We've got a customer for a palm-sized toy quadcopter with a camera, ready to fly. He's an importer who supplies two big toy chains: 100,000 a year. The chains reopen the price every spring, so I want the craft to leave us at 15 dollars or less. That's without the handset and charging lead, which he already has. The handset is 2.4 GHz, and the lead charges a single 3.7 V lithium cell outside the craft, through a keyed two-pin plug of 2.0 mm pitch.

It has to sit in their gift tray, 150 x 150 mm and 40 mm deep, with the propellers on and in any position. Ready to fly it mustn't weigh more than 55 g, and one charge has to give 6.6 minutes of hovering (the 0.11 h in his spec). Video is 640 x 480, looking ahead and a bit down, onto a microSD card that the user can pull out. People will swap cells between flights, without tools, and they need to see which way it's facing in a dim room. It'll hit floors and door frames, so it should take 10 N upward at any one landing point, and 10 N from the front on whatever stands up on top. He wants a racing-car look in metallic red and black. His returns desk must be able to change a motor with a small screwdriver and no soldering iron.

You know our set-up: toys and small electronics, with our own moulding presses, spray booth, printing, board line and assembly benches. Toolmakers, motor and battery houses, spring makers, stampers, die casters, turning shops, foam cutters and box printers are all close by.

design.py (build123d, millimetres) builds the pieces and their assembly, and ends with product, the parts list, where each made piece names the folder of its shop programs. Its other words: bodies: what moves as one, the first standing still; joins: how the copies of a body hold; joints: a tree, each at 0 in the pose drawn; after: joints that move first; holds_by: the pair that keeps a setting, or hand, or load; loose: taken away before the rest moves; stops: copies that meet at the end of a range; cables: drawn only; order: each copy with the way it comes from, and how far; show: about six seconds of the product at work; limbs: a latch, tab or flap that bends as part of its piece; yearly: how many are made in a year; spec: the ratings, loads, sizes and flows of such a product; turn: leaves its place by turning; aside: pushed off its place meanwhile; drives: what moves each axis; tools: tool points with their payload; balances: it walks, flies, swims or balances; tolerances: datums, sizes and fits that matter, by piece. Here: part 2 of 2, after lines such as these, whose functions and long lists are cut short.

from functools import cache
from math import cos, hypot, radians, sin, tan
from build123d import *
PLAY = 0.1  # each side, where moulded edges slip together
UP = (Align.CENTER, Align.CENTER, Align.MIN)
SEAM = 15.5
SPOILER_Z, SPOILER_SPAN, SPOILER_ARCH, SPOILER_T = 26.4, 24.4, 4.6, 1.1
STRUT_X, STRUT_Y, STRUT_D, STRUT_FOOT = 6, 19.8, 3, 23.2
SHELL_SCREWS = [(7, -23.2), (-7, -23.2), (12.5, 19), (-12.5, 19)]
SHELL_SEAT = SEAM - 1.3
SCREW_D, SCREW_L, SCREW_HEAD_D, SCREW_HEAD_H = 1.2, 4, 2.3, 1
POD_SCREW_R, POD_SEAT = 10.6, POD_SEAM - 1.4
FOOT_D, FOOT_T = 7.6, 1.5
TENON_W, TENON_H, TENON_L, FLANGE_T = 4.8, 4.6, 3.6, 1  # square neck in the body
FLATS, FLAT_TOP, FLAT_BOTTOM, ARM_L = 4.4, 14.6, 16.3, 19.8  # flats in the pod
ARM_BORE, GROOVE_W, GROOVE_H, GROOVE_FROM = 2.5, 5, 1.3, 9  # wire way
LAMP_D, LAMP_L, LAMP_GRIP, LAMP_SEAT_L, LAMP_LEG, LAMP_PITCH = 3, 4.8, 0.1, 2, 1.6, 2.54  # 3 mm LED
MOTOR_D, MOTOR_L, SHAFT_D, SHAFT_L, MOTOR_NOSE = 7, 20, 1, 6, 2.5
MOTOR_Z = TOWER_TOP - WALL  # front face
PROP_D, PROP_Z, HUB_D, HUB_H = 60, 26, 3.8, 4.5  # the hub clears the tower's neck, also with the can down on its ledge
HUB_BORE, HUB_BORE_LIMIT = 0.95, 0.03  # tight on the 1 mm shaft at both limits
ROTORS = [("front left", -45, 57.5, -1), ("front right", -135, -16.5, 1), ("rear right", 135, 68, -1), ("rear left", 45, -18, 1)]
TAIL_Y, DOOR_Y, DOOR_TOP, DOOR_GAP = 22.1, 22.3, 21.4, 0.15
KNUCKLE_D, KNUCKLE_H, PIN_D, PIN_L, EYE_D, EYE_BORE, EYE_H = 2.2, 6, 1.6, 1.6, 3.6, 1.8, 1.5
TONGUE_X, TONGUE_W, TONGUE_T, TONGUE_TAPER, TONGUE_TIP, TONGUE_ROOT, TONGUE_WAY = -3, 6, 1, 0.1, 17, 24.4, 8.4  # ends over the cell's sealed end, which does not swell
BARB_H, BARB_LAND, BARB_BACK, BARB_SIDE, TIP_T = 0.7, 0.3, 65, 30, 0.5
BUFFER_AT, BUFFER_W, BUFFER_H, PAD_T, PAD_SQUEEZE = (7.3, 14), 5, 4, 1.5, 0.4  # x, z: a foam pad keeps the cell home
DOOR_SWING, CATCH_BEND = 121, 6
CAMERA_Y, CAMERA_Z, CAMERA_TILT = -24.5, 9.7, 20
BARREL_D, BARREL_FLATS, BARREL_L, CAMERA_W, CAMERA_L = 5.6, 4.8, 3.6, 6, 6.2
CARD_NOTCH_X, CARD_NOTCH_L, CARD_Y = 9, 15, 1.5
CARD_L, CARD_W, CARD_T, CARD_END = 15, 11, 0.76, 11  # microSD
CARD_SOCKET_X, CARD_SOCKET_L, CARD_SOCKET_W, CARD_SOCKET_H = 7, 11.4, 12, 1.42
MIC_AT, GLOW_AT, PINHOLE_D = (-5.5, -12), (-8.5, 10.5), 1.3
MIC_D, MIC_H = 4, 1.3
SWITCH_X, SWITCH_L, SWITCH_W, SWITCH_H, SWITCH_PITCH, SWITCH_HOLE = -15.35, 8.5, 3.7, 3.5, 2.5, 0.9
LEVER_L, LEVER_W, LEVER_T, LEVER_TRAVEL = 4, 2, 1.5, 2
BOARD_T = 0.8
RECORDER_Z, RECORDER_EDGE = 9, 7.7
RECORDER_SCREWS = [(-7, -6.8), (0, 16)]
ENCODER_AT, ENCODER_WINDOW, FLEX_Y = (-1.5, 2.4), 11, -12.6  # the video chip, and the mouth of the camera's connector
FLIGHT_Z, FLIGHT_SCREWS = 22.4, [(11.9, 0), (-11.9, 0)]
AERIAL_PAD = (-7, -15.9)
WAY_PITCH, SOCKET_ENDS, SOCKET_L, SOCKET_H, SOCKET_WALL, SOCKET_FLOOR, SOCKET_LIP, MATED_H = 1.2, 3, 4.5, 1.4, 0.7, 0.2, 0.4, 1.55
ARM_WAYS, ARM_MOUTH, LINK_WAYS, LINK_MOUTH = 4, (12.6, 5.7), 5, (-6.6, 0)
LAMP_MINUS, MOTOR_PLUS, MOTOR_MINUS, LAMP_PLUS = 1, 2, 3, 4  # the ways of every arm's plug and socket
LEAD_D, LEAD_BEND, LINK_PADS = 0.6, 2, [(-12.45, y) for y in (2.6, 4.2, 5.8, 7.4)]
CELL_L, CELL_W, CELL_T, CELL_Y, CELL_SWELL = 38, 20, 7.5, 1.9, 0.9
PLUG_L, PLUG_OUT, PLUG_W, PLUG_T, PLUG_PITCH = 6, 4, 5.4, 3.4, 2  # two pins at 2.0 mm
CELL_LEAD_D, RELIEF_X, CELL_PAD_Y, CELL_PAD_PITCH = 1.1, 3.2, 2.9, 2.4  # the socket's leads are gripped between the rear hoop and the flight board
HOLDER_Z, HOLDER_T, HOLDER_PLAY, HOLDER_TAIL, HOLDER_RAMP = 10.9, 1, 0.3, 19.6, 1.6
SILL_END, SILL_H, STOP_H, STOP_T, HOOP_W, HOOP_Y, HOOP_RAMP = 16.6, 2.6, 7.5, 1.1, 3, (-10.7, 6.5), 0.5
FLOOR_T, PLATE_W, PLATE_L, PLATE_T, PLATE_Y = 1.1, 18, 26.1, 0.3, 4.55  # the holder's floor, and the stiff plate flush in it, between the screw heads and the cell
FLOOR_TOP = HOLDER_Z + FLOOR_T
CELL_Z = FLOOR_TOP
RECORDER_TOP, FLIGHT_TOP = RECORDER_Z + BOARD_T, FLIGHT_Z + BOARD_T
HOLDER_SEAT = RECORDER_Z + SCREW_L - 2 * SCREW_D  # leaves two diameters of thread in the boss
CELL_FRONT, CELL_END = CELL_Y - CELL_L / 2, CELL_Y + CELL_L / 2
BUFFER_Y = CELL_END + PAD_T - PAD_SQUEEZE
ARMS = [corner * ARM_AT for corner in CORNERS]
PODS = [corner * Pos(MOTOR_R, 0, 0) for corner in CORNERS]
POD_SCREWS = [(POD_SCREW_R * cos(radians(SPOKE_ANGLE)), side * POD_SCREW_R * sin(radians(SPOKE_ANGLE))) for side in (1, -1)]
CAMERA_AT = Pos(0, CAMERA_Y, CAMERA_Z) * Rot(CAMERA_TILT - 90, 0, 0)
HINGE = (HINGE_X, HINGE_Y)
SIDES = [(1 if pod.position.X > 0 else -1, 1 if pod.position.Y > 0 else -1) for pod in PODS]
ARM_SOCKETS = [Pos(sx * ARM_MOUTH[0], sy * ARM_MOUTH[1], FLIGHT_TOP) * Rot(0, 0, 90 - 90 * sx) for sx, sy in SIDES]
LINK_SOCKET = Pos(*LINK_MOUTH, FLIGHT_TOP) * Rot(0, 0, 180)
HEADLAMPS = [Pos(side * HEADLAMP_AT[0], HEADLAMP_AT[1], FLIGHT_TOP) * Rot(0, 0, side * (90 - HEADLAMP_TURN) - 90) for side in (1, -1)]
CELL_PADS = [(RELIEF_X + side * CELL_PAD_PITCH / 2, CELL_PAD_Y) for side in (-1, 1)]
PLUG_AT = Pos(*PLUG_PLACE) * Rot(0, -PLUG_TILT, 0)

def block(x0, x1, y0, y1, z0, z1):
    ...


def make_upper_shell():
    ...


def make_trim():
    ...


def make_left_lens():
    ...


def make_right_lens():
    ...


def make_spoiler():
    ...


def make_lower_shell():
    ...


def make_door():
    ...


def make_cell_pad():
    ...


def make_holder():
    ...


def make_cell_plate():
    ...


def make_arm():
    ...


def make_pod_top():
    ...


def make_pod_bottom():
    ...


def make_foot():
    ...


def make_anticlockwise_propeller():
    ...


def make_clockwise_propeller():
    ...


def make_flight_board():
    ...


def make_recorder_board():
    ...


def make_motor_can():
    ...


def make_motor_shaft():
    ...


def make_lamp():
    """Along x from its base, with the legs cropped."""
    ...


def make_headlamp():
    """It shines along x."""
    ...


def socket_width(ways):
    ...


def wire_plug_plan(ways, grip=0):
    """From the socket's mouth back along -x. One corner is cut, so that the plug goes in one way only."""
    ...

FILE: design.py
def wire_socket(ways):
    with BuildPart() as socket:
        Box(SOCKET_L, socket_width(ways), SOCKET_H, align=(Align.MAX, Align.CENTER, Align.MIN))
        with BuildSketch(Plane.XY.offset(SOCKET_FLOOR)):
            add(wire_plug_plan(ways))
        extrude(amount=SOCKET_H, mode=Mode.SUBTRACT)
        with Locations(*[(0, (way - (ways - 1) / 2) * WAY_PITCH, SOCKET_H / 2) for way in range(ways)]):  # a notch for each lead
            Box(2 * SOCKET_LIP + PLAY, LEAD_D + PLAY, SOCKET_H, align=UP, mode=Mode.SUBTRACT)
    return socket.part


def wire_plug(ways):
    with BuildPart() as plug:
        with BuildSketch(Plane.XY.offset(SOCKET_FLOOR)):
            add(wire_plug_plan(ways, 0.04))
        extrude(amount=MATED_H - SOCKET_FLOOR)
    return plug.part


def make_arm_socket():
    return wire_socket(ARM_WAYS)


def make_arm_plug():
    return wire_plug(ARM_WAYS)


def make_link_socket():
    return wire_socket(LINK_WAYS)


def make_link_plug():
    return wire_plug(LINK_WAYS)


def make_screw():
    with BuildPart() as screw:
        with BuildSketch(Plane.XZ):
            with BuildLine():
                Polyline((0, -SCREW_L), (0.1, -SCREW_L), (SCREW_D / 2, 0.8 * SCREW_D - SCREW_L), (SCREW_D / 2, 0), (SCREW_HEAD_D / 2, 0),
                         (SCREW_HEAD_D / 2, 0.58), (0.75, SCREW_HEAD_H), (0, SCREW_HEAD_H), close=True)
            make_face()
        revolve(axis=Axis.Z)
        with Locations((0, 0, SCREW_HEAD_H)):
            Box(1.3, 0.3, 1, mode=Mode.SUBTRACT)
            Box(0.3, 1.3, 1, mode=Mode.SUBTRACT)
    return screw.part


def make_camera():
    with BuildPart() as camera:
        Cylinder(BARREL_D / 2, BARREL_L, align=UP)
        with PolarLocations((BARREL_FLATS + 1) / 2, 4):
            Box(1, BARREL_D, 1, align=UP, mode=Mode.SUBTRACT)
        Cone(0.8, 0.4, 0.5, align=UP, mode=Mode.SUBTRACT)  # pupil
        with Locations((0, 0, BARREL_L)):
            Box(CAMERA_W, CAMERA_W, CAMERA_L - BARREL_L, align=UP)
    return camera.part


def make_microphone():
    with BuildPart() as microphone:
        Cylinder(MIC_D / 2, MIC_H, align=UP)
        fillet(microphone.edges().filter_by(GeomType.CIRCLE), 0.2)
    return microphone.part


def make_cell():
    with BuildPart() as cell:
        Box(CELL_W, CELL_L, CELL_T, align=UP)
        fillet(cell.edges().filter_by(Axis.Y), 2)
        fillet(cell.faces().sort_by(Axis.Y)[0].edges(), 0.8)
    return cell.part


def make_cell_socket():
    with BuildPart() as socket:
        with Locations((PLUG_L / 2, 0, 0)):
            Box(PLUG_L, PLUG_T, PLUG_W)
        chamfer(socket.edges().filter_by(Axis.X).group_by(Axis.Y)[-1], 0.6)
        with BuildSketch(Plane.YZ):
            add(plug_section())
        extrude(amount=PLUG_L / 2, mode=Mode.SUBTRACT)
    return socket.part


def plug_section(grip=0):
    """Two corners are cut, so that the plug goes in one way only."""
    with BuildSketch() as section:
        Rectangle(PLUG_T - 1.2, PLUG_W - 1.2 + grip)
        chamfer(section.vertices().group_by(Axis.X)[-1], 0.6)
    return section.sketch


def make_cell_plug():
    with BuildPart() as plug:
        with BuildSketch(Plane.YZ):
            add(plug_section(0.04))
        extrude(amount=PLUG_L / 2)
        with Locations((-PLUG_OUT / 2, 0, 0)):
            Box(PLUG_OUT, PLUG_T - 0.6, PLUG_W - 1)
        chamfer(plug.edges().filter_by(Axis.X).group_by(Axis.Y)[-1], 0.6)
    return plug.part


def make_card():
    with BuildPart() as card:
        with BuildSketch() as outline:
            with Locations((-CARD_L / 2, 0)):
                Rectangle(CARD_L, CARD_W)
            fillet(outline.vertices(), 0.8)
            Polygon((-CARD_L, CARD_W / 2 - 1.3), (-6.4, CARD_W / 2 - 1.3), (-5.1, CARD_W / 2), (-CARD_L, CARD_W / 2), align=None, mode=Mode.SUBTRACT)
        extrude(amount=-CARD_T)
    return card.part


def make_card_socket():
    with BuildPart() as socket:
        add(block(-CARD_SOCKET_L, 0, -CARD_SOCKET_W / 2, CARD_SOCKET_W / 2, -CARD_SOCKET_H, 0))
        add(block(CARD_END - CARD_L - CARD_SOCKET_X, 0, -CARD_W / 2, CARD_W / 2, -0.4 - CARD_T, -0.4), mode=Mode.SUBTRACT)
    return socket.part


def make_switch_body():
    with BuildPart() as body:
        Box(SWITCH_H, SWITCH_L, SWITCH_W, align=UP)
        with Locations((-SWITCH_H / 2, 0, SWITCH_W / 2)):
            Box(2, LEVER_W + LEVER_TRAVEL, LEVER_T + 0.2, mode=Mode.SUBTRACT)
        with GridLocations(0, SWITCH_PITCH, 1, 3):  # pins, cropped
            Box(0.4, 0.6, 2 * (BOARD_T + 0.4))
    return body.part


def make_switch_lever():
    with BuildPart() as lever:
        with Locations((0.95 - SWITCH_H / 2, LEVER_TRAVEL / 2, SWITCH_W / 2)):
            Box(LEVER_L + 0.95, LEVER_W, LEVER_T, align=(Align.MAX, Align.CENTER, Align.CENTER))
    return lever.part


if __name__ == "__main__":
    arm, top, bottom, foot, can, shaft, lamp, screw = make_arm(), make_pod_top(), make_pod_bottom(), make_foot(), make_motor_can(), make_motor_shaft(), make_lamp(), make_screw()
    clockwise, anticlockwise = make_clockwise_propeller(), make_anticlockwise_propeller()
    hubs = [Pos(pod.position) * Pos(0, 0, PROP_Z) * Rot(0, 0, blades) for pod, (_, _, blades, _) in zip(PODS, ROTORS)]
    headlamp, socket, plug = make_headlamp(), make_arm_socket(), make_arm_plug()
    from_below, in_arm = Rot(180, 0, 0), Pos(ARM_L - LAMP_SEAT_L, 0, 0) * Rot(90, 0, 0)
    assembly = Compound(children=[
        Location() * make_lower_shell(),  # Lower shell-1
        Location() * make_upper_shell(),  # Upper shell-1
        Location() * make_trim(),  # Trim-1
        Location() * make_spoiler(),  # Spoiler-1
        Location() * make_left_lens(),  # Left lens-1
        Location() * make_right_lens(),  # Right lens-1
        Location() * make_door(),  # Battery door-1
        Pos(BUFFER_AT[0], BUFFER_Y, BUFFER_AT[1]) * Rot(90, 0, 0) * make_cell_pad(),  # Cell pad-1
        Location() * make_holder(),  # Battery holder-1
        Pos(0, PLATE_Y, FLOOR_TOP - PLATE_T) * make_cell_plate(),  # Cell plate-1
        *[at * arm for at in ARMS],  # Arm
        *[at * top for at in PODS],  # Pod top
        *[at * bottom for at in PODS],  # Pod bottom
        *[at * foot for at in PODS],  # Foot
        *[at * Pos(0, 0, MOTOR_Z) * can for at in PODS],  # Motor can
        *[at * Pos(0, 0, MOTOR_Z) * shaft for at in PODS],  # Motor shaft
        hubs[0] * clockwise,  # Red clockwise propeller-1
        hubs[1] * anticlockwise,  # Red anticlockwise propeller-1
        hubs[2] * clockwise,  # Black clockwise propeller-1
        hubs[3] * anticlockwise,  # Black anticlockwise propeller-1
        *[at * in_arm * lamp for at in ARMS[:2]],  # White LED
        *[at * in_arm * lamp for at in ARMS[2:]],  # Blue LED
        Pos(0, 0, FLIGHT_Z) * make_flight_board(),  # Flight board-1
        *[at * headlamp for at in HEADLAMPS],  # Headlamp LED
        *[at * socket for at in ARM_SOCKETS],  # Arm socket
        *[at * plug for at in ARM_SOCKETS],  # Arm plug
        LINK_SOCKET * make_link_socket(),  # Link socket-1
        LINK_SOCKET * make_link_plug(),  # Link plug-1
        Pos(0, 0, RECORDER_Z) * make_recorder_board(),  # Recorder board-1
        Pos(CARD_SOCKET_X, CARD_Y, RECORDER_Z) * make_card_socket(),  # Card socket-1
        Pos(CARD_END, CARD_Y, RECORDER_Z - 0.4) * make_card(),  # Memory card-1
        Pos(SWITCH_X, 0, RECORDER_TOP) * make_switch_body(),  # Switch body-1
        Pos(SWITCH_X, 0, RECORDER_TOP) * make_switch_lever(),  # Switch lever-1
        CAMERA_AT * make_camera(),  # Camera-1
        Pos(*MIC_AT, RECORDER_Z - MIC_H) * make_microphone(),  # Microphone-1
        Pos(0, CELL_Y, CELL_Z) * make_cell(),  # Cell-1
        PLUG_AT * make_cell_plug(),  # Cell plug-1
        PLUG_AT * make_cell_socket(),  # Cell socket-1
        *[pod * Pos(*at, POD_SEAT) * from_below * screw for pod in PODS for at in POD_SCREWS],  # Pod screw
        *[Pos(*at, SHELL_SEAT) * from_below * screw for at in SHELL_SCREWS],  # Shell screw
        *[Pos(*at, FLIGHT_TOP) * screw for at in FLIGHT_SCREWS],  # Board screw
        *[Pos(*at, HOLDER_SEAT) * screw for at in RECORDER_SCREWS],  # Holder screw
    ])


def lead(d, finish, *points):
    return {"d": d, "finish": finish, "through": [["body", list(at), list(way)] for at, way in points]}


def on(place, at, way):
    """A point and a direction of an arm or pod, in the craft's frame."""
    origin = place.position
    return (place * Pos(*at)).position, ((place * Pos(*way)).position - origin).normalized()


def plug_way(socket, ways, way):
    """Where a lead enters its plug, and its direction there."""
    return on(socket, (-SOCKET_LIP, (way - (ways + 1) / 2) * WAY_PITCH, (SOCKET_H + LEAD_D) / 2), (-1, 0, 0))


def corner_leads(k):
    """Two motor leads and two lamp leads, from pod k through its arm, up the bay beside the cell, to their plug."""
    arm, pod, sense, (sx, sy) = ARMS[k], PODS[k], ROTORS[k][3], SIDES[k]
    inward, spread, leads = (-1, 0, 0), ARM_BORE / 2 - LEAD_D / 2 - 0.2, []

    def onward(y, z, way):
        mouth, into = plug_way(ARM_SOCKETS[k], ARM_WAYS, way)
        root = on(arm, (-TENON_L - FLANGE_T, y, z), inward)
        bay = (root[0].X - 0.7 * sx, root[0].Y - 2.4 * sy, root[0].Z + 1.1)
        return [on(arm, (GROOVE_FROM, y, z), inward), root, (bay, (0, -sy, 0.4)), ((sx * (ARM_MOUTH[0] + LEAD_BEND), mouth.Y, mouth.Z - LEAD_BEND), ABOVE), (mouth, into)]

    for side, way, colour in zip((-1, 1), (MOTOR_PLUS, MOTOR_MINUS), ("red", "blue") if sense < 0 else ("white", "black")):
        leads.append(lead(LEAD_D, colour + " pvc", on(pod, (-1.2, 0.7 * side, MOTOR_Z - MOTOR_L - 0.3), inward), on(pod, (-4.3, 0.9 * side, 3.45), (-1, 0.2 * side, 0.3)),
                          on(arm, (ARM_L + 1.6, 1.95 * side, -0.2), (-1, 0, 0.25)), on(arm, (ARM_L - LAMP_SEAT_L, 1.88 * side, 0), inward), *onward(side * spread, 0, way)))
    for side, way, colour in zip((1, -1), (LAMP_MINUS, LAMP_PLUS), ("green pvc", "orange pvc")):
        leads.append(lead(LEAD_D, colour, on(arm, (ARM_L - LAMP_SEAT_L - LAMP_LEG, 0, side * (LAMP_PITCH / 2 - 0.15)), inward), *onward(0, side * spread, way)))
    return leads


def cell_lead(side, colour):
    """The cell's pigtail, folded back over its plug."""
    tail, into = on(PLUG_AT, (-PLUG_OUT, 0, side * PLUG_PITCH / 2), (1, 0, 0))
    y, r = CELL_END + CELL_LEAD_D * (1 - side / 2), CELL_LEAD_D * (2.85 - side / 7)
    x, z = tail.X - r * into.Z, tail.Z + r * into.X  # centre of the fold
    return lead(CELL_LEAD_D, colour, ((-3.6 - 0.4 * side, CELL_END, CELL_Z + CELL_T - CELL_LEAD_D * (0.9 - side / 3)), (-1, 0.8, 0.2)), ((x, y, z + r), (-1, 0, 0)), ((x - r, y, z), BELOW), (tail, into))


def socket_lead(side, colour):
    """From the cell's socket in a slack bow over the cell, which lets the pair come right out of the tail; then through the grip to the flight board."""
    x, over, grip = RELIEF_X - side * CELL_LEAD_D / 2, CELL_Z + CELL_T + CELL_LEAD_D, FLIGHT_Z - HOLDER_T / 2
    return lead(CELL_LEAD_D, colour, on(PLUG_AT, (PLUG_L, 0, side * PLUG_PITCH / 2), (1, 0, 0)), ((x + 3.7 + 0.3 * side, CELL_END + 0.9 - 0.2 * side, over - 0.8 + 0.2 * side), (0.55, -0.8, 0.6)),
                ((x + 5.3, CELL_END - 3.3, over), (0, -1, 0)), ((x + 2.6, CELL_END - 7 + 0.5 * side, over + 0.2), (-1, -0.5, 0.1)), ((x, HOOP_Y[1] + HOOP_W, grip), (0, -1, 0)),
                ((x, HOOP_Y[1] - HOOP_W / 2, grip), (0, -1, 0)), ((*CELL_PADS[side < 0], FLIGHT_Z - 0.3), (-0.3 * side, -1, 0.3)))


def link_lead(pad, way, colour):
    """From the recorder up past the switch and over the board's screw to its plug."""
    mouth, into = plug_way(LINK_SOCKET, LINK_WAYS, way)
    x, y, over = -ARM_MOUTH[0], mouth.Y / 2, FLIGHT_TOP + SCREW_HEAD_H + LEAD_D
    return lead(LEAD_D, colour, ((*pad, RECORDER_TOP), ABOVE), ((*pad, RECORDER_TOP + SWITCH_W), ABOVE), ((x - 2.3, y, FLIGHT_Z - 2), ABOVE), ((x - 2.3, y, FLIGHT_Z), ABOVE),
                ((x + 0.2, y, over), (1, 0, 0)), ((x + 3.2, 1.2 * y, over - 0.2), (1, 0.2 * y, -0.15)), (mouth, into))


MOTOR = {"bought": "coreless motor 7 x 20, shaft 1 x 6, 3.7 V, 48000 rpm without load, 1.8 A with its propeller, with leads"}  # two of each sense, under one name
SWITCH = {"bought": "slide switch SPDT, 8.5 x 3.7, 2 mm travel, lever 4, right angle, 0.5 A"}
PLUG = {"material": "PA6", "finish": "white plastic", "grams": 0.15}
WIRE_PLUG = {"material": "PA6", "finish": "black plastic", "grams": 0.04}
WIRE_SOCKET = {"material": "PA6", "finish": "ivory plastic", "grams": 0.05}
SCREW = {"bought": f"TAPPING {SCREW_D}x{SCREW_L}"}
LAMP = {"material": "epoxy", "finish": "clear", "grams": 0.06}
RED, BLACK = "#b80c1c paint", "black plastic"
PROPELLERS = ["Red clockwise propeller-1", "Red anticlockwise propeller-1", "Black clockwise propeller-1", "Black anticlockwise propeller-1"]
ARM_LAMPS = ["White LED-1", "White LED-2", "Blue LED-1", "Blue LED-2"]
ABOVE, BELOW = [0, 0, 1], [0, 0, -1]
KNOCK = 10  # newtons: a landing at twenty times the craft's weight
NUMBERED = list(enumerate(ROTORS, 1))
WIRE_PLUGS = [*[f"Arm plug-{n}" for n, _ in NUMBERED], "Link plug-1"]
ON_FLIGHT_BOARD = [*[f"Arm socket-{n}" for n, _ in NUMBERED], "Link socket-1", "Headlamp LED-1", "Headlamp LED-2"]
DOOR_OPEN = dict.fromkeys(["Battery door-1", "Cell pad-1"], [22, 20, 12])


def spin(degrees):
    return {name: sense * degrees for name, _, _, sense in ROTORS}


product = {
    "name": "Mini camera quadcopter",
    "yearly": 100000,
    "pieces": {
        "Lower shell": {"folder": "lower_shell", "material": "ABS", "finish": RED},
        "Upper shell": {"folder": "upper_shell", "material": "ABS", "finish": RED},
        "Trim": {"folder": "trim", "material": "ABS", "finish": BLACK},
        "Spoiler": {"folder": "spoiler", "material": "ABS", "finish": BLACK},
        "Left lens": {"folder": "left_lens", "material": "PS", "finish": "clear"},
        "Right lens": {"folder": "right_lens", "material": "PS", "finish": "clear"},
        "Battery door": {"folder": "door", "material": "ABS", "finish": RED},
        "Battery holder": {"folder": "holder", "material": "ABS", "finish": BLACK},
        "Cell pad": {"folder": "cell_pad", "material": "foam", "finish": "black foam"},
        "Cell plate": {"folder": "cell_plate", "material": "FR4", "finish": "green"},
        "Arm": {"folder": "arm", "material": "ABS", "finish": BLACK},
        "Pod top": {"folder": "pod_top", "material": "ABS", "finish": RED},
        "Pod bottom": {"folder": "pod_bottom", "material": "ABS", "finish": RED},
        "Foot": {"folder": "foot", "material": "foam", "finish": "black foam"},
        "Red clockwise propeller": {"folder": "clockwise_propeller", "material": "PP", "finish": "#fa2a2a plastic"},
        "Red anticlockwise propeller": {"folder": "anticlockwise_propeller", "material": "PP", "finish": "#fa2a2a plastic"},
        "Black clockwise propeller": {"folder": "clockwise_propeller", "material": "PP", "finish": BLACK},
        "Black anticlockwise propeller": {"folder": "anticlockwise_propeller", "material": "PP", "finish": BLACK},
        "Flight board": {"folder": "flight_board", "material": "FR4", "finish": "green"},
        "Recorder board": {"folder": "recorder_board", "material": "FR4", "finish": "green"},
        "Motor can": {**MOTOR, "material": "steel, nickel plated", "finish": "nickel", "grams": 3.31},
        "Motor shaft": {**MOTOR, "material": "stainless steel", "finish": "steel", "grams": 0.18},
        "White LED": {"bought": "LED 3 mm without flange, diffused white, 3 V 20 mA", **LAMP},
        "Blue LED": {"bought": "LED 3 mm without flange, diffused blue, 3 V 20 mA", **LAMP},
        "Headlamp LED": {"bought": "side-view LED 1.6 x 1.2 x 0.6, Kingbright APA1606, white, 3 V 20 mA", **LAMP, "grams": 0.003},
        "Arm socket": {"bought": "board socket, 4 ways, 1.2 mm pitch, 3 A, Molex Pico-EZmate 78171-0004", **WIRE_SOCKET},
        "Arm plug": {"bought": "keyed wire plug, 4 ways, 1.2 mm pitch, 3 A, Molex Pico-EZmate 78172-0004", **WIRE_PLUG},
        "Link socket": {"bought": "board socket, 5 ways, 1.2 mm pitch, 3 A, Molex Pico-EZmate 78171-0005", **WIRE_SOCKET},
        "Link plug": {"bought": "keyed wire plug, 5 ways, 1.2 mm pitch, 3 A, Molex Pico-EZmate 78172-0005", **WIRE_PLUG},
        "Card socket": {"bought": "microSD socket, push-pull, Molex 104031-0811", "material": "stainless steel", "finish": "steel", "grams": 0.25},
        "Memory card": {"bought": "microSD card 2 GB", "material": "epoxy", "finish": BLACK, "grams": 0.25},
        "Switch body": {**SWITCH, "material": "zinc steel", "finish": "zinc steel", "grams": 0.24},
        "Switch lever": {**SWITCH, "material": "pom", "finish": BLACK, "grams": 0.04},
        "Camera": {"bought": "camera module 640 x 480, 6 x 6 mm, 2.8 V, with 17-way flex of 0.3 mm pitch", "material": "PC", "finish": BLACK, "grams": 0.3},
        "Microphone": {"bought": "surface-mount electret microphone, 4 x 1.3 mm, 2 V, CUI CMC-4013-SMT", "material": "aluminium", "finish": "aluminium", "grams": 0.05},
        "Cell": {"bought": "lithium polymer pouch cell 752036, 3.7 V, 380 mAh, 25 C and 50 C in bursts, with 16 A protection board and thermistor, 38 mm long at most", "material": "foil pouch, lithium polymer", "finish": "silver foil", "grams": 10.2},
        "Cell plug": {"bought": "keyed wire plug, 2 round pins, 2.0 mm pitch, 9 A and 15 A in bursts", **PLUG},

        "Cell socket": {"bought": "keyed wire socket, 2 round pins, 2.0 mm pitch, 9 A and 15 A in bursts", **PLUG},
        "Pod screw": SCREW,
        "Shell screw": SCREW,
        "Board screw": SCREW,
        "Holder screw": SCREW,
    },
    "bodies": {
        "body": ["Lower shell-1"],
        **{name + " rotor": [f"Motor shaft-{n}", PROPELLERS[n - 1]] for n, (name, *_) in NUMBERED},
        "door": ["Battery door-1", "Cell pad-1"],
        "lever": ["Switch lever-1"],
        "card": ["Memory card-1"],
    },
    "joins": [
        ["Trim-1", "Upper shell-1", "glue"],
        ["Spoiler-1", "Upper shell-1", "glue"],
        ["Left lens-1", "Upper shell-1", "glue"],
        ["Right lens-1", "Upper shell-1", "glue"],
        ["Cell pad-1", "Battery door-1", "glue"],
        ["Cell plate-1", "Battery holder-1", "glue"],
        ["Card socket-1", "Recorder board-1", "solder"],
        ["Switch body-1", "Recorder board-1", "solder"],
        ["Microphone-1", "Recorder board-1", "solder"],
        *[[part, "Flight board-1", "solder"] for part in ON_FLIGHT_BOARD],
        *[[plug, plug.replace("plug", "socket"), "press"] for plug in WIRE_PLUGS],  # friction lock
        ["Cell plug-1", "Cell socket-1", "press"],  # held by its contacts and parted by hand; the pair lies in the door's hollow on its leads
        *[[f"Motor can-{n}", f"Pod top-{n}", "press"] for n, _ in NUMBERED],
        *[[PROPELLERS[n - 1], f"Motor shaft-{n}", "press"] for n, _ in NUMBERED],
        *[[ARM_LAMPS[n - 1], f"Arm-{n}", "press"] for n, _ in NUMBERED],
        *[[f"Foot-{n}", f"Pod bottom-{n}", "glue"] for n, _ in NUMBERED],
    ],
    "joints": [
        *[{"name": name, "type": "hinge", "on": "body", "moves": name + " rotor", "at": (PODS[n - 1] * Pos(0, 0, MOTOR_Z)).position, "axis": ABOVE} for n, (name, *_) in NUMBERED],
        {"name": "door", "type": "hinge", "on": "body", "moves": "door", "at": [*HINGE, SEAM], "axis": BELOW, "range": [0, DOOR_SWING], "after": {"catch": CATCH_BEND}, "holds_by": ["Battery door-1", "Upper shell-1"]},
        {"name": "switch", "type": "slide", "on": "body", "moves": "lever", "at": [SWITCH_X, 0, RECORDER_TOP + SWITCH_W / 2], "axis": [0, -1, 0], "range": [0, LEVER_TRAVEL], "holds_by": ["Switch lever-1", "Switch body-1"]},
        {"name": "card", "type": "slide", "on": "body", "moves": "card", "at": [CARD_END, CARD_Y, RECORDER_Z - CARD_SOCKET_H / 2], "axis": [1, 0, 0], "range": [0, CARD_L], "loose": True},
    ],
    "stops": [{"joint": "door", "at": DOOR_SWING, "between": ["Battery door-1", "Pod top-4"]}],
    "limbs": [{"name": "catch", "of": "Battery door-1", "box": [[TONGUE_X - TONGUE_W / 2 - PLAY, TONGUE_TIP - PLAY, DOOR_TOP - TONGUE_T - 2 * PLAY], [TONGUE_X + TONGUE_W / 2 + PLAY, TONGUE_ROOT - 0.7, DOOR_TOP + BARB_H + PLAY]],
               "at": [TONGUE_X, TONGUE_ROOT, DOOR_TOP - TONGUE_T / 2], "axis": [1, 0, 0], "range": [0, CATCH_BEND]}],
    # Direct drive: 0.6 mN m a rotor in hover; 1.2 mN m and 25 g of thrust at 22,000 rpm, twice the craft's weight in all.
    "drives": [{"joint": name, "by": [f"Motor can-{n}", f"Motor shaft-{n}"], "rated": 0.0009, "peak": 0.002, "speed": 132000} for n, (name, *_) in NUMBERED],
    "tools": [{"on": "Camera-1", "at": [0, CAMERA_Y, CAMERA_Z], "payload_kg": 0}],
    "balances": True,
    # Rails: cell, 3.7 V, by its plug to the flight board: 2.8 A in hover, 7.4 A at full throttle, 11 A at the drives' peak, where the controller limits it.
    #        Four motors at a standstill would take 13.3 A; the plug bears 15 A, the protection board 16 A and the cell 19 A.
    #        switched cell, 3.7 V, 0.25 A: from the slide switch on the recorder board to both regulators and the lamps.
    #        3.0 V, 40 mA, flight board's regulator: controller, inertial sensor, radio, current amplifier.
    #        2.8 V, 150 mA, recorder's regulator: video chip, card, camera, microphone.
    # Motors 1 to 4: 1.8 A each at full throttle and 2.7 A at peak, from a 5 A low-side transistor with a flyback diode; two leads through each arm to its 3 A plug.
    # Lamps, on one low-side transistor: four of 6 mA, by two more leads in each arm's plug, and a headlamp of 10 mA on the board behind each lens.
    # All four arm plugs have one pin-out: lamp minus, motor plus, motor minus, lamp plus.
    # Camera: 17-way flex to the recorder. Link, on a plug that fits no arm's socket: cell, ground, switched cell, trigger.
    # Stop: with the switch off, pull-down resistors hold all four transistors off. The controller cuts them when the radio link is lost,
    #       and after half a second when its 2 milliohm shunt shows more current than the four throttles should draw (a jammed propeller).
    # The link is soldered to the recorder, and the cell's socket and the aerial to the flight board, before these go in; the rest is plugged, from above.
    "cables": [
        *[wire for k in range(len(ROTORS)) for wire in corner_leads(k)],
        *[wire(side, colour) for wire in (cell_lead, socket_lead) for side, colour in ((-1, "black pvc"), (1, "red pvc"))],
        *[link_lead(*wire) for wire in zip(LINK_PADS, (5, 4, 2, 1), ("red pvc", "black pvc", "orange pvc", "yellow pvc"))],
        lead(0.2, "amber polyimide", on(CAMERA_AT, (0, CAMERA_W / 2, CAMERA_L - 0.1), (0, 1, 0)), ((0, FLEX_Y - 3.6, 6.5), (0, 1, 0)), ((0, FLEX_Y - 2.6, RECORDER_Z), ABOVE),
             ((0, FLEX_Y - 1.3, RECORDER_TOP + 0.5), (0, 1, 0)), ((0, FLEX_Y, RECORDER_TOP + 0.5), (0, 1, 0))),  # with a loop, so that it is plugged before the camera is seated
        lead(0.5, "white pvc", ((*AERIAL_PAD, FLIGHT_TOP), ABOVE), ((-6.5, -12, 26.6), (0.1, 1, 0.3)), ((-6, -1, 28.4), (0.2, 1, 0)), ((-1, 11, 27.6), (0.5, 1, -0.2))),  # quarter-wave aerial
    ],
    "order": [
        {"put": ["Lower shell-1"]},
        {"group": "recorder", "steps": [
            {"put": ["Recorder board-1"]},
            {"put": ["Card socket-1", "Microphone-1"], "from": BELOW, "travel": 5},
            {"put": ["Switch body-1", "Switch lever-1"], "from": ABOVE, "travel": 5}]},
        {"put": ["@recorder"], "turn": {"at": [SWITCH_X - LEVER_L, 0, RECORDER_TOP + SWITCH_W / 2], "axis": [0, -1, 0], "angle": 8}, "path": [[2.6, 0, 0.4], [0, 0, 20]]},  # tilted, lever first
        {"put": ["Camera-1"], "from": ABOVE, "travel": 20},
        {"put": ["Battery holder-1"], "from": ABOVE, "travel": 20},
        {"put": ["Holder screw-1", "Holder screw-2"], "from": ABOVE, "travel": 15},
        {"put": ["Cell plate-1"], "path": [[0, 0, 3], [0, 45, 0]]},
        *[step for n, (name, *_) in NUMBERED for step in (
            {"group": name + " tower", "steps": [{"put": [f"Pod top-{n}"]}, {"put": [f"Motor can-{n}", f"Motor shaft-{n}"], "from": BELOW, "travel": 25}]},
            {"group": name + " lamp", "steps": [{"put": [f"Arm-{n}"]}, {"put": [ARM_LAMPS[n - 1]], "from": on(ARMS[n - 1], (0, 0, 0), (1, 0, 0))[1], "travel": 6}]},
            {"group": name + " arm", "steps": [
                {"put": [f"@{name} tower"]},
                {"put": [f"@{name} lamp"], "from": BELOW, "travel": 15},
                {"put": [f"Pod bottom-{n}"], "from": BELOW, "travel": 15},
                {"put": [f"Pod screw-{2 * n - 1}", f"Pod screw-{2 * n}", f"Foot-{n}"], "from": BELOW, "travel": 10}]},
            {"put": [f"@{name} arm"], "from": on(ARMS[n - 1], (0, 0, 0), (0, 0, 1))[1], "travel": 20})],
        {"group": "controller", "steps": [{"put": ["Flight board-1"]}, {"put": ON_FLIGHT_BOARD, "from": ABOVE, "travel": 5}]},
        {"put": ["@controller"], "from": ABOVE, "travel": 20},
        {"put": ["Board screw-1", "Board screw-2"], "from": ABOVE, "travel": 15},
        {"put": WIRE_PLUGS, "from": ABOVE, "travel": 3},
        {"group": "hatch", "steps": [{"put": ["Battery door-1"]}, {"put": ["Cell pad-1"], "from": [0, -1, 0], "travel": 15}]},
        {"put": ["@hatch"], "path": [[0, 0, PIN_L], [0, 15, 0]]},
        {"group": "canopy", "steps": [
            {"put": ["Upper shell-1"]},
            {"put": ["Trim-1"], "from": ABOVE, "travel": 20},
            {"put": ["Left lens-1", "Right lens-1", "Spoiler-1"], "from": ABOVE, "travel": 15}]},
        {"put": ["@canopy"], "from": ABOVE, "travel": 25},
        {"put": [f"Shell screw-{n}" for n in range(1, len(SHELL_SCREWS) + 1)], "from": BELOW, "travel": 15},
        # The cell goes in last, through the open door. The socket has hung out of the tail on its leads; it is plugged there, and the pair is tucked in.
        {"put": ["Cell-1"], "from": [0, 1, 0], "travel": 45, "aside": DOOR_OPEN},
        {"group": "supply", "steps": [{"put": ["Cell socket-1"]}, {"put": ["Cell plug-1"], "from": on(PLUG_AT, (0, 0, 0), (-1, 0, 0))[1], "travel": PLUG_L}]},
        {"put": ["@supply"], "from": [0, 1, 0], "travel": 12, "aside": DOOR_OPEN},
        {"put": ["Memory card-1"], "from": [1, 0, 0], "travel": 20},
        {"put": PROPELLERS, "from": ABOVE, "travel": 10},
    ],
    "show": [
        {"move": {"switch": LEVER_TRAVEL}, "seconds": 0.5},
        {"light": True, "seconds": 0.5},
        {"move": spin(360), "seconds": 1.5},
        {"move": spin(3600), "seconds": 3.5, "steady": True},
    ],
    "tolerances": {copy.removesuffix("-1"): {"features": [{"at": [HUB_BORE / 2, 0, HUB_H / 2], "size": [-HUB_BORE_LIMIT, HUB_BORE_LIMIT]}]} for copy in PROPELLERS},
    "spec": {"grams": 47, "volts": 3.7, "run_hours": 0.11, "loads": [
        {"on": "Pod bottom-1", "newtons": KNOCK, "way": ABOVE, "at": (PODS[0] * Pos(0, 0, FOOT_T)).position},
        {"on": "Spoiler-1", "newtons": KNOCK, "way": [0, 1, 0], "at": [0, STRUT_Y, SPOILER_Z + SPOILER_ARCH]}]},
}
